**Six-axis industrial robot arm, floor-standing**

**Who needs it**
- Small machine shops and moulding plants that load machines, move parts and polish.
- We sell through dealers, whose fitters install and repair it with ordinary tools.
- Middle-priced: cost matters, but a stopped cell costs the customer more.

**Volume**
- 300 a year.

**Work**
- Payload 10 kg; reach 1,595 mm from the base axis to the wrist centre.
- Load torque about the wrist axes, from forearm to tool: 18, 18 and 10 N m.
- Speed: at least 150 deg/s on the three main axes, 220 on the wrist axes.
- Travel: base ±150°, shoulder 145° in all, elbow 140° in all, forearm roll ±160°, wrist bend ±100°, tool roll ±320°.
- Repeatability 0.08 mm.
- Two shifts a day. Some cells work at full reach with full load throughout.

**Size and mass**
- At most 190 kg.
- Base with its sockets within 720 × 550 mm of floor.

**Must fit**
- M16 floor anchors.
- Tool face ISO 9409-1-50-4-M6.
- Our separate control cabinet: single-phase 220 V, one power and one signal cable with size 10B heavy-duty plugs.
- Eight 24 V, 1 A wires and a 4 mm air hose for the tool, brought out near the elbow.

**Environment and safety**
- IP54 at the wrist, IP40 elsewhere.
- ISO 10218-1: if control fails, the base axis must be stopped mechanically from top speed with rated load.
- Joint positions survive a power cut.

**Our shop and suppliers**
- We turn, mill, paint, assemble and test. Regular suppliers offer sheet metal, welding, plastics, forgings, extrusions, iron and light-alloy castings, gears, springs, rubber, electronics and standard drive parts.

The designer's answer:

**What a stretched arm asks of its joints**

The worst rest position is the arm held level at full reach. Ten kilograms at about 1.5 m from the shoulder is 10 × 9.81 × 1.5 = 147 N m, and the arm's own weight brings the shoulder to about 481 N m by my estimate. The elbow sees about 176 N m. For a hard start I take 230 N at the tool face instead of the resting 98 N.

I set the shoulder 170 mm ahead of the base axis and 425 mm up, with a 600 mm upper arm, a 130 mm elbow offset and 817 mm to the wrist. Pulled straight, that gives 170 + 600 + √(130² + 817²) = 1,597 mm. The elbow stops 6° short of straight, which leaves 170 + √(600² + 827² + 2 × 600 × 827 × cos 6°) = 1,595 mm. With 815 mm to the wrist the arm would fall 2 mm short.

The first choice is where the elbow motor sits. Down at the shoulder, with a rod to the elbow, it would take about 9 kg of motor and reducer off the elbow and save 9 × 9.81 × 0.6 = 53 N m at the shoulder. But over 140° of elbow travel the rod's lever falls to cos 70°, a third, at each end, so its force triples there, and the rod needs its own bearings. I put the motor at the elbow and carry the weight.

Shoulder and elbow each get a motor in line with a cycloidal reducer. At the shoulder that is 2 kW and 105:1, rated 412 N m and good for 1,029 N m to start and stop. At the elbow it is 1 kW and 81:1, for 167 and 412 N m. Both work above their rating when stretched level with full load, though within what their motors give. The shoulder reducer's 190 mm flange already fills a 204 mm drum; the next size would make turret and arm wider and heavier. Stretched work shortens their life, so both must still go up a size, to ratings above 481 and 176 N m with the added weight counted. The shoulder motor can hold about 560 N m without end, and must be checked against the heavier elbow too.

Six M12 screws on a 50 mm radius pass the shoulder's peak to the arm: 1,029 / (6 × 0.05) = 3.4 kN each. With 60 kN of preload and friction of 0.12 each holds 7 kN. Bare heads would press on aluminium with 60,000 / 111 = 540 MPa. A steel kidney plate under each group of three lowers that to about 60,000 / 309 = 190 MPa, if its 3 mm spread the load at 45°. That is still about the yield of A356-T6, so thicker, wider plates must be worked out.

**A wrist that carries its own motors**

The wrist motors could stay at the elbow and drive through nested shafts in the forearm. That fills the forearm just where the cables want to go. I put two 200 W motors across the root of the fork instead. At 1.3 kg each they add 1.3 × 9.81 × (0.66 + 0.59) = 16 N m at the elbow. That takes it from 160 to 176, past the reducer's 167, so the larger one must bear them.

One cheek's belt drives the 80:1 strain-wave reducer that bends the wrist. The other cheek's belt turns a shaft on the same axis, then mitre gears and a 50:1 reducer behind the tool flange. These reducers are rated 22 and 17 N m. The controller corrects tool roll when the wrist bends, because the second belt drive is coupled to that motion.

The forearm rolls on a hollow 50:1 strain-wave reducer, driven through a 22:32 belt stage by a 400 W motor in the elbow. The reducer's crossed-roller bearing carries the whole forearm. I estimate 127 N m of tilt at rest and 250 N m in a hard elbow start, against 258 allowed. That is too close for an estimate, so the tilt must be worked out again from weighed parts before release. The forearm tube has at least 9 mm of wall under its flutes. Counted as a plain 87/69 mm tube it sees 250,000 / 39,000 = 6.4 MPa, so stiffness and casting set its wall, not strength.

**Getting wires past the joints**

A cable loop round the base would sweep the floor area and catch on things. I send the harness up the middle of a hollow cycloidal reducer. Its motor then stands beside the axis and drives through 28 and 82 teeth, giving 32.54 × 82 / 28 = 95:1. Between two grommets the wires hang loose over 375 mm of the axis, so ±165° is 440° a metre. Robot cables of 4 mm bear 450 to 500, so close that their life in twist must be tested.

Shoulder and elbow have input gears in their middles, so there the harness passes outside in two loops of corrugated conduit. Hollow reducers would hide the loops but need an offset motor and a gear pair at each joint. The loops can snag. That stays open: they must be followed through the whole travel, and guarded where they catch. The wrist wires twist inside a steel liner and the forearm, and they unplug under the elbow cover, so a fitter changes them alone.

**Stopping a runaway turn**

Stretched and loaded, the arm and its geared rotor have about 92 kg m² about the base axis. At 190 deg/s that is 92 × 3.32² / 2 = 510 J. A stiff block giving 5 mm would average 100 kN, more than the joints bear. So the stop is a soft steel dog in a deep pocket of the base. Polyurethane pads take a touch; in a crash the dog's 36 × 14.5 mm waist bends over and is replaced. The drive's own peak must not bend it: 1,140 / 0.196 = 5.8 kN on a 69.5 mm lever gives 320 MPa, under the steel's 335 MPa yield. I expect 20 to 25 kN in a crash. The upper figure takes the shoulder bearing to its momentary tilt limit, with nothing in hand. The larger shoulder reducer must bring a margin here, worked out for the heavier arm.

**Making 300 a year**

Sand casting suits the links: cored hollows, bosses and reducer seats come in one piece, and patterns pay at this number where die-casting tools don't. Welding would join many pieces and still need the same machining. The base is iron, since weight low down does no harm; the moving castings are A356. Walls are nominally 7 mm or more, draft is mostly 1.2°, and machined faces carry 3 mm of stock. The covers are moulded ABS, 3 mm thick, because their deep screw wells would have to be glued into formed sheet. Shafts and caps are turned, and brackets are laser cut and bent. Motors, reducers, belts, mitre gears and bearings are bought.

**Putting it together and keeping it going**

The turret, with its reducer, goes on the base first. Then come the base motor, the shoulder drive, the upper arm and the elbow with its drives. Forearm and bare fork follow, then the harness while its ways are open, then the wrist, and the covers last. Wrist motors slide in slots to tension their belts. Two lithium cells feed the encoders through separate diodes, so one is changed while the other holds. The lid comes 100 mm off on its leads for this. The bent dog lifts out with the turret in place.

**Check against the brief**

- Payload: met in peak torque, with 481 of 1,029 N m at the shoulder and 176 of 412 at the elbow.
- Constant work at full reach and load: missed. 481 exceeds 412 N m, and 176 exceeds 167.
- Reach: met, at 1,595 mm with the elbow at its stop, 6° short of straight.
- Wrist torque: met at 51, 22 and 17 N m against 18, 18 and 10, with about 1 N m of the middle one spent on the wrist itself. A load that far out would tilt the forearm bearing past 258 N m in a hard start, so the controller must then start the elbow gently enough to stay below that.
- Speed: met, at least 171 deg/s on the main axes against 150, and 248 on the wrist against 220.
- Travel: met, at ±165°, 165°, 160°, ±180°, ±115° and ±360° against ±150°, 145°, 140°, ±160°, ±100° and ±320°. Only the base axis has a hard stop; the controller must set the other limits and keep the folded wrist off the arm.
- Repeatability: to be tested. The base gears have 0.2 mm of lash, or 0.2 / 82 / 32.54 × 1,595 = 0.12 mm at the wrist on reversal, before the reducer's own, so 0.08 mm can only hold when approached from one side, as ISO 9283 measures it.
- Mass: to be weighed. The budget is 150 kg; adding up the links gives about 164, which leaves 26 for the larger reducers and the wider castings round them.
- Floor space: met, 643 × 486 mm with sockets, within 720 × 550.
- Anchors, tool face, supply, plugs and tool services: met, with eight 18 mm holes, four M6 on a 50 mm circle, 220 V motors, two 10B connectors, eight 1 A wires and a 4 mm hose.
- Positions kept through a power cut: met by the two cells, also while one of them is changed.
- IP54 at the wrist: to be tested. The wrist covers squeeze 2 mm foam to 1.4 mm.
- IP40 elsewhere: missed. A 1 mm wire gets in through the 4 mm gaps under the foot, and through the seams of elbow cover and shoulder cap, 1.2 and 1 mm wide. The foot needs a sealing strip, and both covers a lip behind the seam.
- Crash stop: to be tested at rated load and speed. I expect the arm to overrun its limit by 11 to 13°, which the cell's fence must allow for.
- Two shifts a day: life to be tested.
- Repair with ordinary tools: missed in part. The shoulder motor's screws lie about 240 mm down the drum and need a long driver, as do those of the fork and the forearm reducer. The base reducer's screws are reached from underneath, with the robot off its anchors. Setting most of the zeros needs a two-pin gauge. Long drivers and gauge come as a kit. With the arm taken off first, so that the turret can't tip, the base must bolt to a stand, open beneath, and the turret needs eyes for a hoist to hold it while the base reducer's screws are out. The stand's frame has still to be worked out, and so have the eyes' places: they must hold the turret level, and the larger shoulder reducer will shift its balance.
- Price: not costed.

**Reducers too small for a stretched arm**

The model that follows doesn't have the larger reducers, the thicker, wider kidney plates, the stand, the lifting eyes or the strip and lips for IP40 yet. All of these hold up its release.

design.py (build123d, millimetres) builds the pieces and their assembly, and ends with product, the parts list, where each made piece names the folder of its shop programs. Its other words: bodies: what moves as one, the first standing still; joins: how the copies of a body hold; joints: a tree, each at 0 in the pose drawn; couples: gears, screws, belts and cables; order: each copy with the way it comes from, and how far; show: about six seconds of the product at work; stands: false if it is held, hung or bolted down; mounted: what a wall, door or bench holds; yearly: how many are made in a year; spec: the ratings, loads, sizes and flows of such a product; drives: what moves each axis; tools: tool points with their payload; harnesses: wires and cables with their ends, holds and runs, cut to length. Part 1 of 4:

FILE: design.py
"""Six-axis industrial robot arm: 10 kg payload, 1,595 mm reach."""
import math
from functools import cache
from typing import NamedTuple

from build123d import *


# ---------------------------------------------------------------- axes and pose
SHOULDER_X, SHOULDER_Z = 170, 425
UPPER_ARM, ELBOW_OFFSET, FOREARM = 600, 130, 817  # J3 stops 6 degrees short of straight, which costs 2 mm of reach
POSE = {"J1": 0, "J2": 23.5, "J3": -16.5, "J4": 0, "J5": 44, "J6": 0}  # from upper arm upright and forearm level
TRAVEL = {"J1": (-165, 165), "J2": (-95, 70), "J3": (-85, 75), "J4": (-180, 180), "J5": (-115, 115), "J6": (-360, 360)}
FLOOR = Location()
ARM = Pos(SHOULDER_X, 0, SHOULDER_Z) * Rot(0, -POSE["J2"], 0)
FORE = ARM * Pos(0, 0, UPPER_ARM) * Rot(0, -POSE["J3"], 0) * Pos(0, 0, ELBOW_OFFSET)
WRIST = FORE * Pos(FOREARM, 0, 0) * Rot(0, -POSE["J5"], 0)

# ---------------------------------------------------------------- standard sizes
PITCH = {3: 0.5, 4: 0.7, 5: 0.8, 6: 1, 8: 1.25, 10: 1.5, 12: 1.75}
CLEARANCE = {3: 3.4, 4: 4.5, 5: 5.5, 6: 6.6, 8: 9, 10: 11, 12: 13.5}
HEAD = {3: 5.5, 4: 7, 5: 8.5, 6: 10, 8: 13, 10: 16, 12: 18}  # ISO 4762
HEX_KEY = {3: 2.5, 4: 3, 5: 4, 6: 5, 8: 6, 10: 8, 12: 10}
BEARINGS = {"6800": (10, 19, 5), "6805": (25, 37, 7), "6806": (30, 42, 7), "6813": (65, 85, 10)}  # all but the largest are sealed and greased for life
DRAFT = math.tan(math.radians(1.2))
STOCK = 3  # on the machined faces of castings
WALL = 7  # of castings
SHELL = 3  # of moulded covers
SHELL_ROUND = SHELL / 2  # in their inside corners
WELL_WALL, WELL_ROUND = 2, 1  # of the wells and channels for their screws: thinner, so that their roots sink less
SHUT_OFF = math.tan(math.radians(3))  # lean of an edge along which a mould's halves shut
SLIP = 0.04  # a spigot is this much under its seat
PRESS, LIGHT_PRESS = 0.02, 0.01  # interference of the large seats, and of small seats and journals
FLOAT = 0.3  # end room of a bearing that only steadies what a reducer locates; one of its rings is pressed, and the other slides
GATE_FLAT = 1.2  # a small flat is milled where the gate was
LEAD = 0.5  # lead-in chamfers
EDGE_BREAK = 0.4  # round the machined faces of castings, where a hand meets them
SEAL_LEAD, SEAL_LEAD_ANGLE = 2, 30  # length and slope of the lead-in where rubber enters a bore
PIN, PIN_LENGTH, PIN_DEPTH = 4, 12, 6.5  # dowels, and the reamed holes for them and for the zero gauge
PIN_SLOT = (5, 4.02)  # length and width of the radial slot for a reducer's dowel: the spigot centres, and the dowel only clocks


def on_x(x, way=1, y=0, z=0):
    return Plane((x, y, z), x_dir=(0, way, 0), z_dir=(way, 0, 0))


def on_y(y, way=1, x=0, z=0):
    return Plane((x, y, z), x_dir=(1, 0, 0), z_dir=(0, way, 0))


def on_z(z, way=1, x=0, y=0):
    return Plane((x, y, z), x_dir=(1, 0, 0), z_dir=(0, 0, way))


def spun(plane, angle):
    return Plane(plane.location * Rot(0, 0, angle))


def polar(radius, angle):
    return radius * math.cos(math.radians(angle)), radius * math.sin(math.radians(angle))


def circle_of(count, diameter, first=0.0):
    return [polar(diameter / 2, first + 360 * k / count) for k in range(count)]


def corners(width, height, x=0, y=0):
    return [(x + i * width / 2, y + j * height / 2) for i, j in ((1, 1), (-1, 1), (-1, -1), (1, -1))]


def pair(spacing):
    return [(-spacing / 2, 0), (spacing / 2, 0)]


class Screws(NamedTuple):
    """Like screws on one joint face. The threads lie under the face, and the heads bear at grip above it."""
    face: Plane
    points: list
    d: int
    length: float
    grip: float
    through: float = 0  # thickness of a wall that is tapped right through
    passage: float = 0  # depth from the face of a grease way that runs on behind the thread, which is then fine

    @property
    def pitch(self):
        return 1 if self.passage else PITCH[self.d]

    @property
    def thread_depth(self):
        return self.through or math.ceil(self.length - self.grip + 1.5 * self.pitch)

    @property
    def drill_depth(self):
        return self.passage or self.thread_depth + 3 * self.pitch

    def seen_from(self, plane):
        """The same screws in the coordinates of a piece that stands on that plane."""
        return self._replace(face=Plane(plane.location.inverse() * self.face.location))

    def places(self, height=0.0):
        return [self.face.location * Pos(x, y, height) for x, y in self.points]

    def heads(self, frame=FLOOR):
        return [frame * place for place in self.places(self.grip)]


class Seat(NamedTuple):
    """A stepped bore under a face: (diameter, depth) from the widest step inward."""
    face: Plane
    steps: list
    chamfered: tuple = (0,)  # steps with a plain lead-in
    sealed: tuple = ()  # steps with the long lead-in for a seal


class Round(NamedTuple):
    """A turned piece along z from start: (diameter, up to z) for each step of its outside and of its bore."""
    outside: list
    inside: list = ()
    start: float = 0
    edge: float = LEAD
    nose: float = 0  # length of the far end's chamfer, where it enters a lip seal

    def contour(self, steps, way):
        """(radius, z) along the outside (way 1) or the bore (way -1), with every outer corner chamfered."""
        points, low = [], self.start
        for k, (diameter, high) in enumerate(steps):
            r = diameter / 2
            first, last = (self.edge if not 0 <= j < len(steps) or way * (r - steps[j][0] / 2) > 1.5 * self.edge else 0 for j in (k - 1, k + 1))
            run = self.nose if self.nose and way > 0 and high == self.end else last
            points += [(r - way * first, low), (r, low + first), (r, high - run), (r - way * last, high)]
            low = high
        return list(dict.fromkeys(points))

    @property
    def end(self):
        return self.outside[-1][1]


class Cycloid(NamedTuple):
    """A two-crank cycloidal reducer; heights count from the case's mounting face toward the output."""
    flange: float
    thick: float
    pilot: float
    back: float
    front: float
    carrier: float
    output: float
    case_circle: float
    case_screw: int
    hub_radius: float
    hub_screw: int
    gear: float

    @property
    def port(self):
        """Where grease enters the carrier, along a crank."""
        return 0, -0.8 * self.hub_radius


class Servo(NamedTuple):
    """An AC servo motor; its flange lies on z = 0 and its shaft points to +z."""
    square: float
    corner: float
    pilot: float
    circle: float
    screw: int
    ear: float
    shaft: float
    reach: float
    key: float
    stator: float
    brake: float
    encoder: float
    sockets: tuple  # power, then encoder: the plug's name, the middle of the mouth, the way it faces

    @property
    def end_thread(self):
        """Size and depth of the tapped centre in the shaft."""
        return (INPUT_SCREW, 18) if self.shaft > 16 else (5, 10)


class Pulley(NamedTuple):
    teeth: int
    bore: float
    key: float = 0
    boss: float = 0  # faces a bearing's inner ring
    cup: float = 0  # bore of a pulley that reaches over its bearings, with its hub behind the flange

    @property
    def radius(self):
        return self.teeth * BELT_PITCH / math.tau - 0.57

    @property
    def blank(self):
        """A boss stands on the open side, so that the flanges of a pair guide the belt from both sides."""
        boss = [(self.boss, PULLEY_WIDTH + PULLEY_BOSS)] if self.boss else []
        steps = [(round(2 * self.radius) + 4, PULLEY_FLANGE), (2 * self.radius, PULLEY_WIDTH), *boss]
        if self.cup:
            return Round([(self.cup + 8, 0), *steps], [(self.bore + 0.02, 0), (self.cup, PULLEY_WIDTH)], -PULLEY_HUB, 0.3)
        return Round(steps, [(self.bore + 0.02, steps[-1][1])], edge=0.3)

    @property
    def screw_seat(self):
        """Radius and height at which the set screw goes in."""
        return (self.blank.outside[0][0] / 2, -PULLEY_HUB / 2) if self.cup else (self.radius, BELT_MIDDLE)


# ---------------------------------------------------------------- bought drives
RV40 = Cycloid(190, 24, 160, 20, 48, 135, 56, 175, 8, 50, 12, 24)
RV20 = Cycloid(145, 20, 124, 17, 41, 105, 48, 135, 6, 35, 10, 20)
HUB_ANGLES = (-30, 0, 30, 150, 180, 210)  # two groups of three screws, between the cranks
SERVO_1500 = Servo(130, 165, 110, 145, 8, 12, 22, 55, 6, 110, 42, 30, (("M23 6", (24, 86, -62), (0, 0, -1)), ("M17 7", (-18, 86, -72), (0, 0, -1))))
SERVO_2000 = Servo(130, 165, 110, 145, 8, 12, 22, 55, 6, 165, 50, 30, (("M23 6", (17, 90, -174), (0, 0, 1)), ("M17 7", (-17, 90, -174), (0, 0, 1))))
SERVO_1000 = Servo(80, 104, 70, 90, 6, 9, 19, 35, 6, 125, 42, 28, (("Mini-Fit 2x3", (10, 45.5, -148), (0, 0, 1)), ("Micro-Fit 2x4", (-10, 45.5, -148), (0, 0, 1))))
SERVO_400 = Servo(60, 80, 50, 70, 5, 7, 14, 30, 5, 80, 33, 22, (("Mini-Fit 2x3", (-6, 36, -66), (1, 0, 0)), ("Micro-Fit 2x4", (-6, 36, -98), (1, 0, 0))))
SERVO_200 = Servo(60, 80, 50, 70, 5, 7, 14, 30, 5, 62, 33, 20, (("Mini-Fit 2x3", (4, 36, -50), (-1, 0, 0)), ("Micro-Fit 2x4", (4, 36, -80), (-1, 0, 0))))
ROUND_SOCKETS = {"M23 6": 23, "M17 7": 17}
INPUT_SCREW, INPUT_GEAR_LENGTH = 6, 56
CORD, WRIST_CORD, FINE_CORD = 2, 1.5, 1  # of O-rings
O_RING_GROOVES = {CORD: (2.7, 1.5), WRIST_CORD: (2.1, 1.15), FINE_CORD: (1.4, 0.75)}  # width and depth: squeezed by a quarter, filled to three quarters
O_RING_GROOVE = O_RING_GROOVES[CORD]
CASE_SEAL_Z = 8  # a case's O-ring lies this far up its pilot
SCREW_SEALS = {10: 11, 12: 14}  # bore of the O-ring round each screw that passes a greased face
GREASE_HOLE, VENT, VENT_LENGTH = 6, 8, 8
BELT_PITCH, BELT_WIDTH = 5, 9  # HTD 5M
PULLEY_FLANGE, PULLEY_WIDTH, PULLEY_BOSS, PULLEY_HUB = 1.5, 13, 2, 7
GROOVE_WIDTH, GROOVE_DEPTH = 3.2, 2.2
BELT_MIDDLE = (PULLEY_FLANGE + PULLEY_WIDTH) / 2
WRIST_MOTOR_PULLEY, WRIST_PULLEY, J5_PULLEY = Pulley(24, 14, key=5), Pulley(24, 10, boss=12.5), Pulley(24, 10, cup=26)
J4_MOTOR_PULLEY, J4_PULLEY = Pulley(22, 14, key=5), Pulley(32, 30, boss=33)


def recess(inner, cord=CORD):
    """Diameter and depth of the step for an O-ring that lies round a pilot or screw."""
    width, depth = O_RING_GROOVES[cord]
    return round(inner + 2 * width, 1), depth


def on_rim(joint, height, radius, angle):
    """A face that looks outward, at that radius and angle about a joint's axis."""
    return Plane(joint.location * Rot(0, 0, angle) * on_x(radius, z=height).location)


def vent(face, wall):
    """The outlet by which old grease leaves while new is pumped in; its plug lies 1 under the face."""
    return Screws(face, [(0, 0)], VENT, VENT_LENGTH, -1, passage=wall + 2)


def tool_ports(face, points):
    """The M12x1 threads of the signal socket and the air fitting that serve the tool."""
    return Screws(face, points, 12, 18, 0, through=18, passage=23)


# ---------------------------------------------------------------- base
FOOT_HALF, FOOT_CORNER, FOOT_PAD, FOOT_WAIST, FOOT_THICK = 243, 182, 130, 214, 20
FOOT_RELIEF = 4  # it stands on its four corners
ANCHORS = corners(420, 330) + corners(330, 420)  # M16 floor bolts
FLOOR_DOWELS = corners(376, 376)
ANCHOR_HOLE, ANCHOR_SPOT, ANCHOR_SEAT, FLOOR_DOWEL = 18, 32, FOOT_THICK - 2, 8
ANCHOR_SEATS = [Seat(on_z(FOOT_THICK, 1, *at), [(ANCHOR_SPOT, FOOT_THICK - ANCHOR_SEAT), (ANCHOR_HOLE, FOOT_THICK)], (0, 1)) for at in ANCHORS]
CONE_FOOT, CONE_NECK, CONE_KNEE, BASE_TOP = 198, 172, 135, 181
J1_SEAT, DECK_UNDER = 156, 136
BOX_END, BOX_HALF, BOX_TOP = -352, 120, 168
LID_Z, LID_SIZE, LID_PANEL, LID_STEP, LID_WINDOW = 109, (236, 118), (226, 98), 10, (196, 90)
LID = on_x(BOX_END, -1, z=LID_Z)
LID_INSIDE = 2 * LID_STEP - 8
LID_SCREWS = Screws(LID, corners(212, 76), 5, 20, LID_STEP)
PLUG_X = (-76, -11)  # Han 10B bulkhead housings for power and signals, 56 wide over their levers' pivots
PLUG_BODY, LEVER_PIVOTS = (43, 73, 28), [(-15, 14), (15, 14)]
BASE_PORTS, HOSE = tool_ports(LID, [(x, -71) for x in (-60, -25)]), 4
PLUG_WINDOW, PLUG_HOLES = (35, 66), corners(32, 83)
SIGNAL_CONTACTS = [(2.5, [(5 * i - 12.5, 7 * j - 21) for i in range(6) for j in range(7)])]
POWER_CONTACTS = [(4.5, [(9 * i - 9, y) for i in range(3) for y in (-18, -3)]),
                  (2.5, [(7 * i - 10.5, y) for i in range(4) for y in (-12, 3)] + [(5 * i - 12.5, y) for i in range(6) for y in (12, 18)])]
PLUG_SCREWS = Screws(LID.offset(2 * LID_STEP), [(x + u, v) for x in PLUG_X for u, v in PLUG_HOLES], 4, 10, 4, through=8)
BOARD_SIZE, BOARD_THICK, BOARD_X, SPACER = (84, 78), 1.6, 52, 6
BOARD_HOLES, CELL_ROWS = corners(76, 70), (27, 8)
CELL_HOLES = [(23.25 * s, y - 6 * s) for y in CELL_ROWS for s in (-1, 1)]  # AA holders
BOARD = Plane(LID.location * Pos(BOARD_X, 0, LID_INSIDE - SPACER) * Rot(0, 180, 0))
BOARD_SCREWS = Screws(BOARD.offset(-SPACER), BOARD_HOLES, 3, 14, SPACER + BOARD_THICK, through=8)
NIPPLE_ANGLE, NIPPLE_Z, GREASE_WAY = 265, 147, 108
NIPPLE = Plane((*polar(CONE_NECK, NIPPLE_ANGLE), NIPPLE_Z), x_dir=(0, 0, 1), z_dir=(*polar(1, NIPPLE_ANGLE), 0))
GREASE_RISER = polar(CONE_NECK - GREASE_WAY + 4, NIPPLE_ANGLE)
NIPPLE_THREAD = Screws(NIPPLE, [(0, 0)], 10, 7, 0, passage=GREASE_WAY)
# The J1 stop is a steel dog that stands deep in a pocket. Its pads cushion a touch; in a crash at speed its waist bends over, and it is replaced.
STOP_SIZE = (36, 30, 116)  # length and width of the head, and height over the pocket's floor
STOP_WAIST, STOP_ROUND = 14.5, 8.5  # the waist's thickness sets the force on the arm
STOP_KNEE, STOP_SLOPE = 86, 10  # the head falls away under this height, so that it rolls on the lug's face as it leans
STOP_FOOT, STOP_CORNER = (62, 72, 20), 11  # it reaches out behind the head, where a key gets at the screws beside a bent waist
STOP_FOOT_X = (STOP_SIZE[0] / 2 - STOP_FOOT[0], STOP_SIZE[0] / 2)
STOP_SUNK, STOP_PLAY, STOP_WALL = 64, 0.2, 15  # the pocket's sides take the blow's shear and twist, and the screws only its tipping
STOP_WITHDRAW = 14  # unscrewed, it slides so far back from under the turret's disc, and lifts out
STOP = on_z(BOX_TOP - STOP_SUNK, x=-206)
STOP_SCREWS = Screws(STOP, [(STOP_FOOT_X[0] + STOP_CORNER, y) for y in (-20, 20)], 12, 40, STOP_FOOT[2], through=20)
STOP_COVER, STOP_LEDGE, STOP_COVER_GAP = 3, 5, 0.4  # a flush rubber sheet keeps chips out of the pocket, and tears away in a crash
STOP_REBATE = STOP.offset(STOP_SUNK - STOP_COVER)
BUFFER = (18, 36, 12)  # the turret's lug meets it just outside the range of J1
BUFFER_FACES = [on_y(s * STOP_SIZE[1] / 2, s, 8, STOP_SIZE[2] - BUFFER[1] / 2) for s in (-1, 1)]

# ---------------------------------------------------------------- J1: hollow cycloidal reducer, size 50C
J1_CARRIER, J1_PILOT, J1_FLANGE, J1_LENGTH, J1_HOLLOW = 170, 182, 222, 68, 57
J1_CASE_SEAT, J1_FLANGE_THICK = J1_SEAT + 48, 24
J1_UNIT = on_z(J1_SEAT)
J1_CARRIER_SCREWS = Screws(on_z(J1_SEAT, -1), circle_of(9, 125, 35), 10, 40, J1_SEAT - DECK_UNDER)
J1_CARRIER_HOLES = [(x, -y) for x, y in J1_CARRIER_SCREWS.points]  # seen from above
J1_CASE_SCREWS = Screws(on_z(J1_CASE_SEAT, -1), circle_of(8, 204, 22.5), 10, 40, J1_FLANGE_THICK)
GEAR_MODULE, PINION_TEETH, WHEEL_TEETH, BACKLASH = 2, 28, 82, 0.1
GEAR_Z, GEAR_WIDTH = J1_SEAT + J1_LENGTH + 3, 16
J1_MOTOR_X = -GEAR_MODULE * (PINION_TEETH + WHEEL_TEETH) / 2
GEAR_SCREWS = Screws(spun(on_z(GEAR_Z), 180 / WHEEL_TEETH), circle_of(6, 96), 6, 16, 8)
TUBE_OUT, TUBE_IN, TUBE_FLANGE, TUBE_TOP = 52, 46, 84, 272
TUBE_SCREWS = Screws(on_z(DECK_UNDER, -1), circle_of(4, 70, 45), 4, 12, 5)
EARTH_SCREW = Screws(on_z(DECK_UNDER, -1), [polar(79, angle) for angle in (180, 135)], 5, 8, 1)  # protective earth, and the screens
J1_BEARING_Z = GEAR_Z + GEAR_WIDTH + 5
GEAR_CHAMBER, CHAMBER_TOP = 176, GEAR_Z + GEAR_WIDTH + 2
J1_SEAL = (52, 72, 8)
TURRET_DECK, TUB_FLOOR = 276, 256
J1_MOTOR = Plane((J1_MOTOR_X, 0, TURRET_DECK), x_dir=(-1, 0, 0), z_dir=(0, 0, -1))
J1_MOTOR_SCREWS = Screws(on_z(TURRET_DECK, x=J1_MOTOR_X), circle_of(4, SERVO_1500.circle, 45), 8, 25, SERVO_1500.ear)
BASE_SEAT = Seat(on_z(J1_SEAT + 4), [(J1_CARRIER, 4), (TUBE_OUT, J1_SEAT + 4 - DECK_UNDER)])
BRACKET_THICK, BRACKET_WIDTH, BRACKET_FOOT, BRACKET_LEG, BRACKET_BEND = 2, 34, (-9, 27), 90, 2
TIE_HEIGHT, TIE_HOLE = 74, 7
TIE_HOLES = corners(15, 15, 0, TIE_HEIGHT)
BRACKET_HOLES = [(0, -9), (0, 9)]
CLIP_BORE, CLIP_HEIGHT = 8, 6.5
TWIST_THICK, TWIST_WIDTH, TWIST_FOOT, TWIST_GROMMET, TWIST_NOTCH, ARM_BUNDLE = 3, 46, (-7, 12), 30, 9, 17  # brackets that grip the harness on the J1 axis
LOWER_TWIST, UPPER_TWIST = (81, 88), (42, 155)  # from the screws to the axis, and height
LOWER_TWIST_SCREWS = Screws(Plane(on_z(DECK_UNDER, -1).location * Rot(0, 0, 195) * Pos(-LOWER_TWIST[0], 0)), BRACKET_HOLES, 5, 12, TWIST_THICK)
HANGER_SCREWS = Screws(spun(on_z(DECK_UNDER, -1, -122, -41), -90), BRACKET_HOLES, 5, 10, BRACKET_THICK)

# ---------------------------------------------------------------- turret
SKIRT_RADIUS, SKIRT_Z, DISC_RADIUS, DISC_Z = 182, BASE_TOP + 2, 199, (224, 238)
SEAM = -55  # the face of both shoulder and elbow toward the upper arm
DRUM_RADIUS, DRUM_BORE, DRUM_END, CAP_END = 102, 86, 282, 352
J2_MOTOR_Y = 20
TUB_X, TUB_Y = (-243, 68), (-80, 125)
TUB_RIM = [(-198, 296), (-4, 376)]  # the rim rises between these two places, and is level before and behind them
HOOD_TOP, HOOD_ROUND = 476, 105
TURRET_NECK = [(230, -14, 194, -130, 140), (250, -2, 193, -106, 130), (272, 8, 198, -84, 129), (294, 20, 209, -64, 139),
               (316, 42, 224, -51, 160), (340, 72, 240, -46, 186), (367, 102, 249, -43, 204), (395, 114, 251, -42, 210)]  # z, x0, x1, y0, y1
DUCT_ANGLE, DUCT_REACH, DUCT_HALF, DUCT_START = 238, 110, 46, 171
CAP_RADIUS, CAP_GAP = 96, 1
COVER_LUG = 10  # width of the lugs for hood and cap, which freeze with the wall that they stand on
CONDUIT_FLANGE, CONDUIT, CONDUIT_BORE = 88, 42.5, 36
CONDUIT_GRIP = CONDUIT - 1.5  # a flange's lip drops into a corrugation, and the lower saddle squeezes the crests
LOWER_OUTLET = on_y(-120, -1, -29, 286)  # the upper arm leans back over it
OUTLET_FACE, OUTLET_RUN_OUT = CONDUIT_FLANGE + 2, 35  # its spot face runs out across the top of the disc
SHOULDER = on_y(SEAM, -1, SHOULDER_X, SHOULDER_Z)
J2_MOTOR = spun(SHOULDER.offset(SEAM - J2_MOTOR_Y), DUCT_ANGLE - 90)
J2_CASE_SCREWS = Screws(SHOULDER, circle_of(16, RV40.case_circle, 11.25), 8, 40, RV40.thick)
J2_MOTOR_WALL, J3_MOTOR_WALL = 24, 21  # the motors' screws end blind in these, short of the grease
CAP = spun(on_y(DRUM_END, 1, SHOULDER_X, SHOULDER_Z), -DUCT_ANGLE)
J2_MOTOR_SCREWS = Screws(CAP.offset(J2_MOTOR_Y - DRUM_END), circle_of(4, SERVO_2000.circle, 45), 8, 25, SERVO_2000.ear)
CAP_SCREWS = Screws(CAP, circle_of(4, 152)[1:], 4, 12, SHELL)
HOOD_SCREWS = [Screws(on_z(z), [(x, TUB_Y[0] + 13), (x, TUB_Y[1] - 13)], 4, 12, SHELL) for x, z in ((-217, TUB_RIM[0][1]), (12, TUB_RIM[1][1]))]
J2_SEAT = Seat(SHOULDER, [(RV40.pilot, RV40.back + 2), (SERVO_2000.pilot, J2_MOTOR_Y - SEAM)], (), (0,))
J1_CASE_BORE = Seat(J1_CASE_SCREWS.face, [(J1_PILOT, 18), (GEAR_CHAMBER, CHAMBER_TOP - J1_CASE_SEAT), (BEARINGS["6813"][1], J1_BEARING_Z + 10 + FLOAT - J1_CASE_SEAT),
                                          (J1_SEAL[1], J1_BEARING_Z + 22 - J1_CASE_SEAT), (56, TURRET_DECK - J1_CASE_SEAT)], (2,), (0, 3))
PINION_POCKET = (68, 58)
J1_MOTOR_BORE = Seat(J1_MOTOR_SCREWS.face, [(SERVO_1500.pilot, 8), PINION_POCKET])
TURRET_VENTS = [vent(on_z(TURRET_DECK, y=49), TURRET_DECK - CHAMBER_TOP), vent(on_rim(SHOULDER, -37, DRUM_RADIUS, 120), 25)]  # of J1 and J2
RISER_SCREWS = Screws(spun(on_z(TURRET_DECK, x=UPPER_TWIST[0]), 180), BRACKET_HOLES, 5, 12, TWIST_THICK)
RISER_PAD = 110
LUG_FACE, ZERO_RIB_FACE, ZERO_RIB_Y = 203, 184, -25  # the rib passes inside the stop block and its buffers, which only the lug meets
LUG_HOLES = Screws(on_x(LUG_FACE), [(0, 226), (0, 192)], 6, 8, -0.5)  # for the cam of an outside limit switch; the upper one is plugged

# ---------------------------------------------------------------- upper arm, from the shoulder axis up its own z
ARM_FACE, ARM_PARTING, ARM_BACK, ARM_BEVEL = -200, -184, -84, 14
ARM_SEAM = SEAM - 1.5
HUB_RADII = (104, 83)
HUB_ARCS = ((222, 372), (-18, 156))  # the outline follows the hubs between these angles
ARM_FRONT_EDGE = [(86, 66), (62, 126), (36, 215), (27, 300), (28, 378), (43, 455), (63, 520)]
ARM_REAR_EDGE = [(-103, 572), (-128, 490), (-145, 371), (-153, 290), (-154, 205), (-149, 125), (-136, 52), (-113, -14)]
POCKETS = [((0, 0), 83, (-57, 76), 47, -134), ((0, UPPER_ARM), 62, (-31, 548), 46, -126)]  # hub end, radius, far end, radius, floor
HUB_GRIP, KIDNEY_THICK = 47, 3
ARM_PADS = [(-88, 471), (-18, 457), (-95, 173), (-25, 159)]
PAD_SIZE, PAD_HEIGHT = 32, 3
RIB_ENDS, RIB_WIDTH, RIB_HEIGHT = ((-58, 160), (-62, 325), (-50, 480)), 44, 9
CLAMP_TILT, CLAMP_SIZE, CLAMP_BRIDGE, CLAMP_HOLES = -11.5, (84, 15), 7, 72
GUIDE_GAP = 54  # the upper saddle lets the conduit turn and slide
CLAMPS = [spun(on_y(ARM_FACE + 10, -1, x, z), CLAMP_TILT) for x, z in ((-55, 135), (-45, 491))]
CLAMP_SCREWS = [Screws(face, pair(CLAMP_HOLES), 5, 14, 4) for face in CLAMPS]
ARM_JOINTS = [(on_y(SEAM, -1), RV40), (on_y(SEAM, -1, z=UPPER_ARM), RV20)]
ARM_SEATS = [Seat(on_y(ARM_SEAM, 1, z=face.origin.Z), [(unit.flange + 3, unit.thick + unit.case_screw + 2), (unit.pilot + 4, unit.front + 1), (unit.carrier, unit.output + ARM_SEAM - SEAM)])
             for face, unit in ARM_JOINTS]
HUB_SCREWS = [Screws(face.offset(unit.output), [polar(unit.hub_radius, a) for a in HUB_ANGLES], unit.hub_screw, length, HUB_GRIP + KIDNEY_THICK)
              for (face, unit), length in zip(ARM_JOINTS, (70, 65))]
GREASE_PLUGS = [Screws(on_y(floor + 1, -1, *hub), [unit.port], 8, 10, 1, through=SEAM - unit.output - floor - 1)
                for (hub, _, _, _, floor), (_, unit) in zip(POCKETS, ARM_JOINTS)]
PAD_HOLES = Screws(on_y(ARM_FACE - PAD_HEIGHT, -1), ARM_PADS, 6, 10, 0, through=PAD_HEIGHT + 10)

# ---------------------------------------------------------------- elbow, from the forearm axis above J3
NOSE, NOSE_RADIUS, ELBOW_REAR = 171, 54, -95
ELBOW_ROWS = [(-186, -34, 40, -20, 24), (-181, -52, 60, -35, 41), (-166, -63, 78, -48, 55), (-135, -69, 91, -59, 67), (-95, -73, 98, -67, 76), (-45, -76, 101, -72, 82),
              (15, -78, 103, -74, 84), (70, -72, 94, -69, 76), (115, -63, 75, -62, 65), (150, -56, 60, -56, 57), (NOSE + STOCK, -54, 54, -54, 54)]  # x, y0, y1, z0, z1
ELBOW_SPLIT = [(ELBOW_REAR, 8), (8, 90)]  # the cover's seam slants up between these
ELBOW_NECK = [(-140, -50, 60, -34, 88), (-115, -52, 76, -40, 94), (-95, -52, 92, -42, 90), (-75, -52, 110, -42, 78), (-55, -52, 132, -40, 64),
              (-35, -52, 150, -38, 52)]  # z, x0, x1, y0, y1
ELBOW_DRUM, HUB_RELIEF, CAN_START, CAN_END, CAN_SIZE, CAN_BORE, CAN_MOUTH = 79, 91, 120, 240, 144, 131, 113
ELBOW_CHEEK, ELBOW_BOSS = -79, (52, 46)
UPPER_OUTLET = spun(on_y(ELBOW_CHEEK - 1, -1, -3, 6), 60)
EQUIPMENT_PAD, EQUIPMENT_PAD_SIZE = Screws(on_z(91, x=30), [(0, -14), (0, 14)], 6, 7, 0), (22, 54)
ELBOW_PORTS = tool_ports(on_y(95, 1, 70), [(0, -28), (0, 28)])
ELBOW = on_y(SEAM, -1, z=-ELBOW_OFFSET)
J3_MOTOR = ELBOW.offset(SEAM)
J3_CASE_SCREWS = Screws(ELBOW, circle_of(16, RV20.case_circle, 11.25), 6, 30, RV20.thick)
CAN = on_y(CAN_START, 1, z=-ELBOW_OFFSET)
J3_MOTOR_SCREWS = Screws(CAN.offset(-CAN_START), circle_of(4, SERVO_1000.circle, 45), 6, 20, SERVO_1000.ear)
J3_SEAT = Seat(ELBOW, [(RV20.pilot, RV20.back + 2), (SERVO_1000.pilot, -SEAM)], (), (0,))
J3_VENT = vent(on_rim(ELBOW, -27, ELBOW_DRUM, 202.5), 20)
CAN_SCREWS = Screws(CAN, circle_of(4, 123, 30), 4, 14, 6)
CAN_LID_SCREWS = Screws(CAN.offset(CAN_END - CAN_START), circle_of(4, (CAN_SIZE + CAN_BORE) / 2, 45), 3, 10, 4)
CAN_LID_THICK, CAN_LID_NOTCH = 7, 8

# ---------------------------------------------------------------- J4: hollow strain-wave reducer, size 25
# Forearm and payload tilt its bearing with 127 N m at rest, and 250 N m while J3 comes to full speed in a third of a second; it allows 258 N m running and 1,300 N m for a moment.
J4_CASE, J4_SUNK, J4_RING, RING_WIDTH, J4_SHAFT, J4_HOLLOW, DRIVE_BORE = 86, 14, 110, 20, 38, 29, 26
J4_UNIT, J4_WALL = on_x(NOSE - J4_SUNK), 12
J4_SEAT = Seat(on_x(NOSE), [(J4_CASE, J4_SUNK), (60, J4_SUNK + J4_WALL + STOCK)])
J4_CASE_SCREWS = Screws(on_x(NOSE - J4_SUNK, -1), circle_of(16, 77, 11.25), 4, 20, J4_WALL)  # driven from the elbow's open rear
J4_PLATE, J4_PLATE_THICK, J4_MOTOR_Y = on_x(ELBOW_REAR, -1), 10, 52
J4_MOTOR = Plane((ELBOW_REAR, J4_MOTOR_Y, 0), x_dir=(0, -1, 0), z_dir=(-1, 0, 0))
J4_PLATE_SCREWS = Screws(J4_PLATE, [(-32, -42), (0, -51), (32, -42)], 5, 20, J4_PLATE_THICK, through=14)
J4_PLATE_OUTLINE = [(56, -16), (60, 30), (46, 48), (-30, 48), (-84, 32), (-84, -31), (-42, -50), (0, -58), (38, -49)]
J4_BEARING_SEAT = Seat(on_z(J4_PLATE_THICK), [(BEARINGS["6806"][1] - PRESS, 7), (38, J4_PLATE_THICK)])
J4_MOTOR_SCREWS = Screws(J4_MOTOR, circle_of(4, SERVO_400.circle, 45), 5, 12, 5, through=SERVO_400.ear)
SLACK, TENSION = 3, 1  # a motor slides so far toward the driven pulley to take its belt, and so far away to tension it
PLATE_GROMMET, PLATE_GROMMET_SIZE, WRIST_BUNDLE = (42, 28), 20, 8.2
CABLE_NOTCH = ((54, 40), 11)  # end and width of the gap by which the wrist harness lifts out of the plate
RUBBER_PRESS = 0.3  # a grommet or lip seal is this much over its seat
PILLAR_LENGTHS, STEADY_THICK, STEADY_BOSS = (18, 25), 3, (34, 12)  # the liner's steady is clamped between two sets of pillars
PILLARS = Screws(J4_PLATE.offset(J4_PLATE_THICK), [(34, -22), (0, 38), (-46, -37)], 4, 8, 0, through=J4_PLATE_THICK)
STEADY = PILLARS.face.offset(PILLAR_LENGTHS[0])
ELBOW_COVER_SCREWS = Screws(STEADY.offset(STEADY_THICK + PILLAR_LENGTHS[1]), PILLARS.points, 4, 10, SHELL)
DRIVE_FLOAT = 0.5  # end room on either side of the drive tube's bearing, in which it slides: the reducer locates the tube
J4_PULLEY_X = ELBOW_REAR - J4_PLATE_THICK - DRIVE_FLOAT - PULLEY_BOSS
LINER_OUT, LINER_IN, LINER_END = 24, 22, STEADY.origin.X - STEADY_THICK - 1.5
STEADY_BORE = LINER_OUT + 0.4

# ---------------------------------------------------------------- forearm tube and fork
TUBE_START, FORK_ROOT = NOSE + 1 + RING_WIDTH, 490
FOREARM_SIZE, FOREARM_BORE, FOREARM_FLANGE, FOREARM_SPIGOT, FORK_SPIGOT = 95, 69, 20, 78, 44
FLANGE_RADIUS, FLANGE_ROUND = 56, 6
FLUTES, FLUTE_SIZE, FLUTE_DEPTH, FLUTE_START, FLUTE_END, HEAD_POCKET_FLOOR = 6, 16, 4, 222, 458, 44
FLUTE_RUNS = [(0, FLUTE_START, 415), (180 / FLUTES, FLUTE_END, 255)]  # two sets that taper against each other: angle, deep end, run-out
FOREARM_SCREWS = Screws(on_x(TUBE_START), circle_of(FLUTES, 102), 5, 25, 14)  # their axes pass outside the tube, which goes on before the fork
FORK_SCREWS = Screws(on_x(FORK_ROOT), circle_of(8, 58, 22.5), 5, 25, 14, through=12)
FORK_GROMMET_SIZE, FORK_SCREW_FACE = 38, 68
FORK_HATCH = 70  # a bored hole between the cheeks lets a driver reach the fork screws, and takes a plug
RING_DOWEL, FORK_DOWEL = (0, -49), (38, 0)
FORK_HALF, FORK_GAP, FORK_RADIUS, CHEEK_START, GAP_START = 86, 48, 54, 568, 718
HATCH_CORE, HATCH_SPAN = FORK_HATCH - 2 * STOCK, (GAP_START - 12, GAP_START + 4)
FORK_ROWS = [(485, 49, 49, 2), (503, 52, 49.5, 2.1), (520, 62, 50.5, 2.3), (545, 76, 52, 2.6), (575, 80, 52.5, 3)]  # x, half width, half height, fullness
COVER_RADIUS, COVER_HEIGHT, COVER_CROWN, COVER_TAIL, CHEEK_BEVEL = 53, 18, 36, 55, 4
GASKET, GASKET_FITTED = 2, 1.4  # closed-cell foam under the wrist covers
SLEEVE, SLEEVE_HOLE = 4.5, 4.6  # a steel sleeve round each cover screw takes its preload and sets the foam's squeeze
COVER_POINTS = [(x, s * z) for x, z in ((552, 44), (650, 47), (770, 47)) for s in (1, -1)] + [(FOREARM + 47, 0)]
COVER_SCREWS = [Screws(on_y(s * FORK_HALF, s), COVER_POINTS, 3, 10, GASKET_FITTED + SHELL) for s in (-1, 1)]
COVER_HOLES = COVER_SCREWS[0]._replace(face=Plane.XY, grip=SHELL)
BELT_POCKET, PLATE_Y, J5_PULLEY_Y, PULLEY_Y, WRIST_SEAT_Y = 42, 68, 81, 85, 62
J5_MOTOR_X, J6_MOTOR_X = FOREARM - 152.5, FOREARM - 225  # belts of 425 and 570 mm
WRIST_MOTORS = [on_y(-PLATE_Y, -1, J5_MOTOR_X), on_y(PLATE_Y, 1, J6_MOTOR_X)]
PLATE_SIZE, PLATE_THICK = (66, 83), 5
PLATE_ROOM = ((-PLATE_SIZE[0] / 2 - TENSION - 1, PLATE_SIZE[0] / 2 + SLACK + 1), (0.1 - BELT_POCKET, BELT_POCKET - 0.1))
PLATE_SCREWS = [Screws(face, corners(48, 72), 4, 12, PLATE_THICK, through=12) for face in WRIST_MOTORS]
WRIST_MOTOR_SCREWS = [Screws(-face, circle_of(4, SERVO_200.circle, 45), 5, 12, SERVO_200.ear, through=PLATE_THICK) for face in WRIST_MOTORS]
ROOT_SEAT = Seat(-FORK_SCREWS.face, [(FORK_SPIGOT, FORK_SCREWS.grip + STOCK)])

# ---------------------------------------------------------------- wrist: strain-wave reducers and a pair of mitre gears
NEAR, FAR, TOOL = on_y(0, -1), on_y(0, 1), on_x(0)  # from the wrist centre toward either cheek and toward the tool
J5_CASE, J5_PILOT, J5_OUTPUT, INPUT_PILOT = 79, 63, 38, 48
J5_LENGTH, J5_BACK, J5_SEAL = 37, 70, 34  # a cup unit, from its output face to the back of its case; bore of the output's O-ring
J5_FACE = J5_BACK - J5_LENGTH
BODY_RADIUS, BODY_HALF, BODY_NEAR, BODY_NOSE, BODY_BORE, NOSE_BORE, BODY_FLOOR = 40, 46, J5_FACE + 2, 30, 40, 30, J5_FACE - 8
J6_CASE, J6_SEAT, J6_OUTPUT, FLANGE_SEAT, FLANGE_FACE = 73, 34, 54, 63, 72
CHEEK_SEATS = [Seat(on_y(s * PLATE_Y, s, FOREARM), [(J5_CASE + 1, PLATE_Y - WRIST_SEAT_Y), (J5_PILOT, PLATE_Y - FORK_GAP)]) for s in (-1, 1)]
J5_CASE_SCREWS = Screws(on_y(-WRIST_SEAT_Y, -1, FOREARM), circle_of(6, 71, 30), 4, 20, 12)
SUPPORT_SCREWS = Screws(on_y(WRIST_SEAT_Y, 1, FOREARM), circle_of(6, 71, 30), 4, 16, 8)
J5_OUTPUT_SCREWS = Screws(on_y(-J5_FACE, 1), circle_of(6, 27), 5, 14, J5_FACE - BODY_FLOOR)
TRUNNION_SCREWS = Screws(FAR.offset(BODY_HALF), circle_of(4, 51, 45), 4, 12, 5)
J6_CASE_SCREWS = Screws(TOOL.offset(BODY_NOSE), circle_of(8, 66, 22.5), 3, 35, 28)
FLANGE_SCREWS = Screws(TOOL.offset(FLANGE_SEAT), circle_of(8, 42, 22.5), 4, 10, 4)
TOOL_HOLES = Screws(on_z(FLANGE_FACE), circle_of(4, 50, 45), 6, 9, 0, through=FLANGE_FACE - FLANGE_SEAT)  # ISO 9409-1-50-4-M6
TOOL_DOWEL, TOOL_DOWEL_AT, FLANGE_DOWEL = 6, (0, -25), (21, 0)
BODY_SEATS = [Seat(FAR.offset(BODY_HALF), [(BODY_BORE, 22), (BODY_BORE - 2, BODY_HALF + BODY_FLOOR)]), Seat(NEAR.offset(BODY_NEAR), [(J5_OUTPUT, BODY_NEAR - J5_FACE)]),
              Seat(TOOL.offset(BODY_NOSE), [(NOSE_BORE, BODY_NOSE - 10)])]
BODY_VENTS = [vent(on_rim(FAR, y, BODY_RADIUS, angle), BODY_RADIUS - BODY_BORE / 2 + 1) for y, angle in ((12, 180), (-12, 270))]  # grease in and out
MITRE_MODULE, MITRE_TEETH, MITRE_BACK, MITRE_SCREW_Z = 1.25, 20, 22, 18.5
FLAT = 0.5  # depth of the flats that carry torque
CLIP_GROOVE, CLIP_WIDTH = (19.6, 1.1), 1.75  # lugless snap ring SB 19
# The J5 belt runs between its two bearings: of a pull of 100 N they take 22 and 78 N.
J5_BEARINGS_Z, J6_BEARINGS_Z, CROSS_BEARINGS_Z, SUPPORT_BEARING_Z = (78, 87), (24, 29), (27, 78), 59
SMALL_WIDTH = BEARINGS["6800"][2]
J5_SHAFT_SEAL, CROSS_SHAFT_SEAL = (12, 19, 5), (10, 18, 4)

# ---------------------------------------------------------------- zero marks and conduit flanges
ZERO_BLOCK, ZERO_PLATE, ZERO_HOLES = (26, 12, 5), (22, 10, 1.5), pair(14)


def zero_mark(joint, height, radius, angle, through=0, length=12):
    """The screws of a zero block, on a flat at that radius and angle about a joint's axis."""
    return Screws(on_rim(joint, height, radius, angle), ZERO_HOLES, 3, length, ZERO_BLOCK[2] + ZERO_PLATE[2], through)


BASE_ZERO = zero_mark(Plane.XY, BASE_TOP - 8, CONE_NECK - 2, -8, through=9)
TURRET_ZERO = zero_mark(SHOULDER, -8, DRUM_RADIUS - 2.5, -11)
ARM_ZEROS = [zero_mark(face, 9, radius - 4, angle, 6, 10) for (face, _), radius, angle in zip(ARM_JOINTS, HUB_RADII, (-11, 0))]  # their screws end within the hubs' walls
ELBOW_ZERO = zero_mark(ELBOW, -8, ELBOW_DRUM - 2.5, 0)
ZERO_FLAT = (32, 15)  # the blocks stand on milled flats
TURRET_FLAT = 24  # the drum's flat runs on so far behind its block
# J1, J4, J5 and J6 have a reamed hole on either side of the joint; a two-pin gauge enters both only at zero
GAUGE_HOLES = {"Base": [on_x(CONE_NECK - 1, y=ZERO_RIB_Y, z=J1_SEAT - 2)], "Turret": [on_x(ZERO_RIB_FACE, y=ZERO_RIB_Y, z=SKIRT_Z + 9)],
               "Elbow housing": [on_z(NOSE_RADIUS + 2, x=NOSE - 7)], "Forearm tube": [on_y(FLANGE_RADIUS, z=TUBE_START + 7)],
               "Wrist fork": [on_z(FORK_RADIUS, 1, FOREARM, FORK_GAP + 10)],
               "Wrist body": [on_z(BODY_RADIUS, y=BODY_HALF - 10), on_z(J6_CASE / 2, x=BODY_NOSE - 6)],
               "Tool flange": [on_y(31.5, z=(FLANGE_SEAT + FLANGE_FACE) / 2)]}
OUTLET_SCREWS = [Screws(face, circle_of(4, CONDUIT_FLANGE - 12, 45), 4, 10, 2) for face in (LOWER_OUTLET, UPPER_OUTLET)]
OUTLET_SEAT = Seat(UPPER_OUTLET, [(CONDUIT_BORE, 18)])

# ---------------------------------------------------------------- turned pieces
CENTRE_GEAR = Round([(GEAR_MODULE * (WHEEL_TEETH + 2), GEAR_WIDTH)], [(80, GEAR_SCREWS.grip), (140, GEAR_WIDTH)])
PINION = Round([(GEAR_MODULE * (PINION_TEETH + 2), GEAR_WIDTH + 2), (42, 40)], [(SERVO_1500.shaft, 40)])
PINION_SCREW_Z = 30
CABLE_TUBE = Round([(TUBE_FLANGE, 0), (TUBE_OUT - SLIP, TUBE_TOP - DECK_UNDER)], [(TUBE_IN, TUBE_TOP - DECK_UNDER)], -TUBE_SCREWS.grip, 1, nose=3.5)
OUTLET = Round([(CONDUIT_FLANGE, 6), (62, 13), (57, 30)], [(CONDUIT_BORE, 8), (CONDUIT + 0.5, 28), (CONDUIT_GRIP, 30)], edge=1)
MOTOR_CAN = Round([(CAN_SIZE, CAN_END - CAN_START)], [(CAN_MOUTH, CAN_SCREWS.grip), (CAN_BORE, CAN_END - CAN_START)])
CAN_LID = Round([(CAN_BORE - 0.2, 0), (CAN_SIZE, CAN_LID_THICK)], start=-2)
DRIVE_TUBE = Round([(J4_PULLEY.bore, ELBOW_REAR - 3 + DRIVE_FLOAT), (J4_PULLEY.boss, 112), (J4_SHAFT + 12, 136)], [(DRIVE_BORE, 120), (J4_SHAFT, 136)], J4_PULLEY_X - PULLEY_WIDTH - 1)
DRIVE_SCREW_X = 128
FOREARM_TUBE = Round([(FOREARM_SPIGOT - SLIP, TUBE_START), (2 * FLANGE_RADIUS, TUBE_START + FOREARM_FLANGE), (FOREARM_SIZE, FLUTE_END + 12), (FOREARM_SIZE + 1, FORK_ROOT), (FORK_SPIGOT - SLIP, FORK_ROOT + 4)],
                     [(FOREARM_BORE, FORK_ROOT - FORK_SCREWS.through), (FORK_GROMMET_SIZE, FORK_ROOT + 4)], TUBE_START - 2.5)
J5_CAP = Round([(INPUT_PILOT - SLIP, J5_BACK), (J5_CASE, J5_BACK + 4), (32, J5_PULLEY_Y - 1.5), (J5_PULLEY.cup - 1.5, J5_PULLEY_Y + PULLEY_WIDTH - 0.8)],
               [(19, J5_BEARINGS_Z[1] + SMALL_WIDTH), (15, J5_PULLEY_Y + PULLEY_WIDTH - 0.8)], J5_BACK - 2, 0.3)
J5_SHAFT = Round([(8 - SLIP, 66), (J5_SHAFT_SEAL[0], J5_BEARINGS_Z[0]), (10, J5_PULLEY_Y + PULLEY_WIDTH + PULLEY_HUB)], start=55.5, edge=0.3)
SUPPORT_CAP = Round([(J5_PILOT - SLIP, WRIST_SEAT_Y), (J5_CASE, 70), (44, 83)], [(37, 66 + FLOAT), (33, 68), (15, CROSS_BEARINGS_Z[1]), (19 - LIGHT_PRESS, 83)], 57)
TRUNNION = Round([(BODY_BORE - SLIP, BODY_HALF), (60, BODY_HALF + 5), (28, SUPPORT_BEARING_Z), (25 + LIGHT_PRESS, 66)],
                 [(19 - LIGHT_PRESS, 32), (15, 66 - CROSS_SHAFT_SEAL[2]), (CROSS_SHAFT_SEAL[1], 66)], CROSS_BEARINGS_Z[0])
CROSS_SHAFT = Round([(8, MITRE_BACK), (12.5, CROSS_BEARINGS_Z[0]), (10, PULLEY_Y + PULLEY_WIDTH)], start=10, edge=0.3)
J6_HOUSING = Round([(NOSE_BORE - SLIP, BODY_NOSE), (J6_CASE, J6_SEAT), (INPUT_PILOT - SLIP, J6_SEAT + 2)], [(19, J6_SEAT), (15, J6_SEAT + 2)], 21, 0.3)
J6_SHAFT = Round([(8, MITRE_BACK), (12.5, J6_BEARINGS_Z[0]), (10, J6_SEAT), (8 - SLIP, 47)], start=10, edge=0.3)
J5_FLATS, CROSS_FLATS, J6_FLATS = [(8, 55.5, 65), (10, J5_SHAFT.end - PULLEY_HUB, J5_SHAFT.end)], [(8, 10, 21.5), (10, 86, 98)], [(8, 10, 21.5), (8, J6_SEAT + 1, 47)]  # diameter, from, to

J5_GENERATOR = Round([(42, 63), (14, 66)], [(8, 66)], 55.5, 0.3)
J6_GENERATOR = Round([(12.5, 39), (47.8, 47.95)], [(8, 47.95)], J6_SEAT, 0.3)
TOOL_FLANGE = Round([(20 - SLIP, FLANGE_SEAT), (63, FLANGE_FACE)], [(12, FLANGE_FACE - 6), (31.5, FLANGE_FACE)], FLANGE_SEAT - 3)  # ISO 9409-1: rim 63 h8, recess 31.5 H7 x 6


# ================================================================ features that many pieces share
ADD, CUT, KEEP = Mode.ADD, Mode.SUBTRACT, Mode.INTERSECT


def outline(points, radius=0.0):
    """A polygon as a face, with rounded corners if a radius is given."""
    face = Face(Wire.make_polygon([(x, y, 0) for x, y in points]))
    return face.fillet_2d(radius, face.vertices()) if radius else face


def turned(profile, plane=Plane.XY, mode=ADD):
    """Revolves (radius, height) points about the plane's normal; a third number rounds that corner."""
    face = outline([p[:2] for p in profile])
    for r, h, radius in (p for p in profile if len(p) == 3):
        face = face.fillet_2d(radius, [face.vertices().sort_by_distance((r, h, 0))[0]])
    return revolve(plane.location * Rot(90, 0, 0) * face, Axis(plane.origin, plane.z_dir), mode=mode)


def rod(diameter, low, high, plane=Plane.XY, mode=ADD, at=((0, 0),)):
    return add([Solid.make_cylinder(diameter / 2, high - low, Plane(plane.location * Pos(x, y, low))) for x, y in at], mode=mode)


def cone(diameter, low, high, plane=Plane.XY, mode=ADD, at=((0, 0),), slope=DRAFT):
    """A boss or hole of that diameter at low, which narrows toward high by its draft."""
    return add([Solid.make_cone(diameter / 2, diameter / 2 - slope * (high - low), high - low, Plane(plane.location * Pos(x, y, low))) for x, y in at], mode=mode)


def prism(face, low, high, plane=Plane.XY, mode=ADD):
    return extrude(plane.offset(low).location * face, high - low, dir=plane.z_dir, mode=mode)


def block(xs, ys, zs, mode=ADD, plane=Plane.XY, radius=0.0):
    return prism(panel(xs, ys, radius), *zs, plane, mode)


def panel(xs, ys, radius=0.0, inset=0.0):
    return outline(corners(xs[1] - xs[0] - 2 * inset, ys[1] - ys[0] - 2 * inset, sum(xs) / 2, sum(ys) / 2), radius)


def about(size, middle=0.0):
    return middle - size / 2, middle + size / 2


def drafted(sketch, levels, plane=Plane.XY, mode=ADD):
    """A ruled loft through sketch(inset) at each (height, inset)."""
    return add(Solid.make_loft([(plane.offset(height).location * sketch(inset)).outer_wire() for height, inset in levels], ruled=True), mode=mode)


def teardrop(a, ra, b, rb):
    """Two circles and the tangents between them."""
    a, b = Vector(a), Vector(b)
    way = math.degrees(math.atan2((b - a).Y, (b - a).X))
    turn = math.degrees(math.acos((ra - rb) / (b - a).length))
    near = [a + Vector(polar(ra, way + t)) for t in (turn, 180, -turn)]
    far = [b + Vector(polar(rb, way + t)) for t in (-turn, 0, turn)]
    return Face(Wire([Edge.make_three_point_arc(*near), Edge.make_line(near[2], far[0]), Edge.make_three_point_arc(*far), Edge.make_line(far[2], near[0])]))


def oval(u0, u1, v0, v1, fullness, middle):
    """A smooth section whose widest lines cross at (middle, 0); fullness 2 is an ellipse."""
    def point(angle):
        c, s = polar(1, angle)
        size = (abs(c) ** fullness + abs(s) ** fullness) ** (-1 / fullness)
        return Vector(middle + size * c * (u1 - middle if c > 0 else middle - u0), size * s * (v1 if s > 0 else -v0))

    return Wire([Edge.make_spline([point(first + 15 * k) for k in range(7)], [(point(a + 0.5) - point(a - 0.5)) * 15 for a in (first, first + 90)],
                                  parameters=list(range(7)), scale=False) for first in (45, 135, 225, 315)])


def neck(rows, wall=0.0):
    """A flowing neck through level sections."""
    return Solid.make_loft([Pos(0, 0, z) * oval(x0 + wall, x1 - wall, y0 + wall, y1 - wall, 2.3, (x0 + x1) / 2) for z, x0, x1, y0, y1 in rows])


def drill(diameter, depth, plane, points=((0, 0),), angle=140):
    """Blind holes under the plane, which end in the drill's point."""
    face = outline([(0, 0), (diameter / 2, 0), (diameter / 2, -depth), (0, -depth - diameter / 2 * math.tan(math.radians(90 - angle / 2)))])
    hole = Solid.revolve(Rot(90, 0, 0) * face, 360, Axis.Z)
    add([plane.location * Pos(x, y) * hole for x, y in points], mode=CUT)


def tap(screws):
    if not screws.through:
        drill(screws.d - screws.pitch, screws.drill_depth, screws.face, screws.points, 118 if screws.passage else 140)
    rod(screws.d, -screws.thread_depth, 0, screws.face, CUT, screws.points)


def clear(screws, counterbore=0.0):
    """Clearance holes, with counterbores of that depth for the heads."""
    rod(CLEARANCE[screws.d], 0, screws.grip, screws.face, CUT, screws.points)
    if counterbore:
        rod(HEAD[screws.d] + 1, screws.grip, screws.grip + counterbore, screws.face, CUT, screws.points)


def pin_holes(*planes, at=(0, 0), depth=PIN_DEPTH):
    for plane in planes:
        drill(PIN, depth, plane, [at], 118)


def dowel_slot(at):
    """A slot that points at the spigot's axis."""
    length, width = PIN_SLOT
    run = Vector(at).normalized() * (length - width) / 2
    return teardrop(Vector(at) - run, width / 2, Vector(at) + run, width / 2)


def bore(seat):
    """A stepped bore with its lead-ins."""
    profile, top = [(0, 0)], 0
    for k, (diameter, depth) in enumerate(seat.steps):
        wide, long = (SEAL_LEAD * math.tan(math.radians(SEAL_LEAD_ANGLE)), SEAL_LEAD) if k in seat.sealed else (LEAD, LEAD) if k in seat.chamfered else (0, 0)
        profile += [(diameter / 2 + wide, -top), (diameter / 2, -top - long), (diameter / 2, -depth)]
        top = depth
    turned([*dict.fromkeys(profile), (0, -top)], seat.face, CUT)


def skim(plane, diameter, height=2 * STOCK, points=((0, 0),)):
    """Takes the casting's stock off a round face."""
    rod(diameter, 0, height, plane, CUT, points)


def seal_step(plane, inner, points=((0, 0),), cord=CORD):
    """Steps under a face for O-rings of that bore."""
    diameter, depth = recess(inner, cord)
    rod(diameter, -depth, 0, plane, CUT, points)


def blend(part, radius):
    """Rounds the seam that the last feature made with the body."""
    fillet(part.edges(Select.NEW), radius)


def faces_on(shape, plane):
    return [face for face in shape.faces().filter_by(GeomType.PLANE) if face.normal_at().dot(plane.z_dir) > 0.999 and abs(plane.to_local_coords(face.center()).Z) < 0.01]


def brinks(shape, face):
    """The edges round a flat face from which the metal falls away."""
    up = face.normal_at() * EDGE_BREAK / 2
    return [edge for edge in face.outer_wire().edges() if not any(shape.is_inside(edge @ 0.5 + up + side * up.cross(edge % 0.5)) for side in (-1, 1))]


def break_edges(part, *planes):
    for plane in planes:
        chamfer([edge for face in faces_on(part.part, plane) for edge in brinks(part.part, face)], EDGE_BREAK)


def tapered(face, low, high, plane=Plane.XY, mode=ADD, parting=0.0):
    """An extrusion that has the sketch's size at the parting, and draft from there toward both ends."""
    halves = [(plane.offset(parting).location * Solid.extrude(face, (0, 0, end - parting)), math.copysign(1, end - parting)) for end in (low, high) if end != parting]
    return add([half.draft([f for f in half.faces() if abs(f.normal_at().dot(plane.z_dir)) < 0.5], plane.offset(parting), way * math.degrees(math.atan(DRAFT)))
                for half, way in halves], mode=mode)


def turn(piece, plane=Plane.XY):
    hole = piece.contour(piece.inside, -1)[::-1] if piece.inside else [(0, piece.end), (0, piece.start)]
    turned(piece.contour(piece.outside, 1) + hole, plane)


def slot_faces(width, points):
    """Slots along x, which let a motor slide to tension its belt."""
    return [teardrop((x - TENSION, y), width / 2, (x + SLACK, y), width / 2) for x, y in points]


def slots(width, low, high, plane, points):
    for face in slot_faces(width, points):
        prism(face, low, high, plane, CUT)


def zero_flat(mark, way=1, behind=ZERO_FLAT[1] / 2):
    """A flat for a zero block, milled in from the joint's face, which lies toward way."""
    prism(teardrop(*(v for x in about(ZERO_FLAT[0]) for v in ((x, 10), 10))), *sorted((way * behind, -way * ZERO_FLAT[1])), Plane(mark.face.location * Rot(90, 0, 0)), CUT)
    tap(mark)


def flat(diameter, low, high):
    """A flat on a shaft, toward +x."""
    block((diameter / 2 - FLAT, diameter), about(diameter), (low, high), CUT)


def keyway_depth(diameter, key):
    """DIN 6885, from the axis."""
    return diameter / 2 + key / 2 - 0.2


def flank(module, teeth, backlash):
    """Radius and half the tooth's angle at the foot, the pitch circle and the tip of a 20 degree involute."""
    pitch = module * teeth / 2
    base = pitch * math.cos(math.radians(20))
    roll = lambda r: math.tan(math.acos(base / r)) - math.acos(base / r)
    return [(r, math.degrees((math.pi * module / 2 - backlash) / (2 * pitch) + roll(pitch) - roll(r))) for r in (max(base, pitch - 1.25 * module), pitch, pitch + module)]


def gear_outline(teeth):
    """A spur gear with a tooth on +x."""
    points, root, edges = flank(GEAR_MODULE, teeth, BACKLASH), GEAR_MODULE * (teeth / 2 - 1.25), []
    for middle in (360 * k / teeth for k in range(teeth)):
        up, down = ([polar(r, middle + side * a) for r, a in points] for side in (-1, 1))
        gap = [down[0], polar(root, middle + points[0][1]), polar(root, middle + 360 / teeth - points[0][1]), polar(points[0][0], middle + 360 / teeth - points[0][1])]
        edges += [Edge.make_three_point_arc(*up), Edge.make_line(up[2], down[2]), Edge.make_three_point_arc(*down[::-1])]
        edges += [Edge.make_line(a, b) for a, b in zip(gap, gap[1:]) if math.dist(a, b) > 0.01]
    return Face(Wire(edges))


# ================================================================ skins: the outsides as cast, with machining stock
def foot_plan():
    half, corner, waist = FOOT_HALF, FOOT_CORNER, FOOT_WAIST
    side = [Edge.make_line((half, -corner), (half, -FOOT_PAD)), Edge.make_three_point_arc((half, -FOOT_PAD), (waist, 0), (half, FOOT_PAD)),
            Edge.make_line((half, FOOT_PAD), (half, corner)), Edge.make_line((half, corner), (corner, half))]
    return Face(Wire([edge.rotate(Axis.Z, 90 * k) for k in range(4) for edge in side]))


def stop_pocket(margin=0.0):
    """The pocket for the stop block, or an outline so far outside it."""
    return panel((STOP_FOOT_X[0] - STOP_WITHDRAW, STOP_FOOT_X[1]), about(STOP_FOOT[1]), STOP_CORNER + margin, -STOP_PLAY - margin)
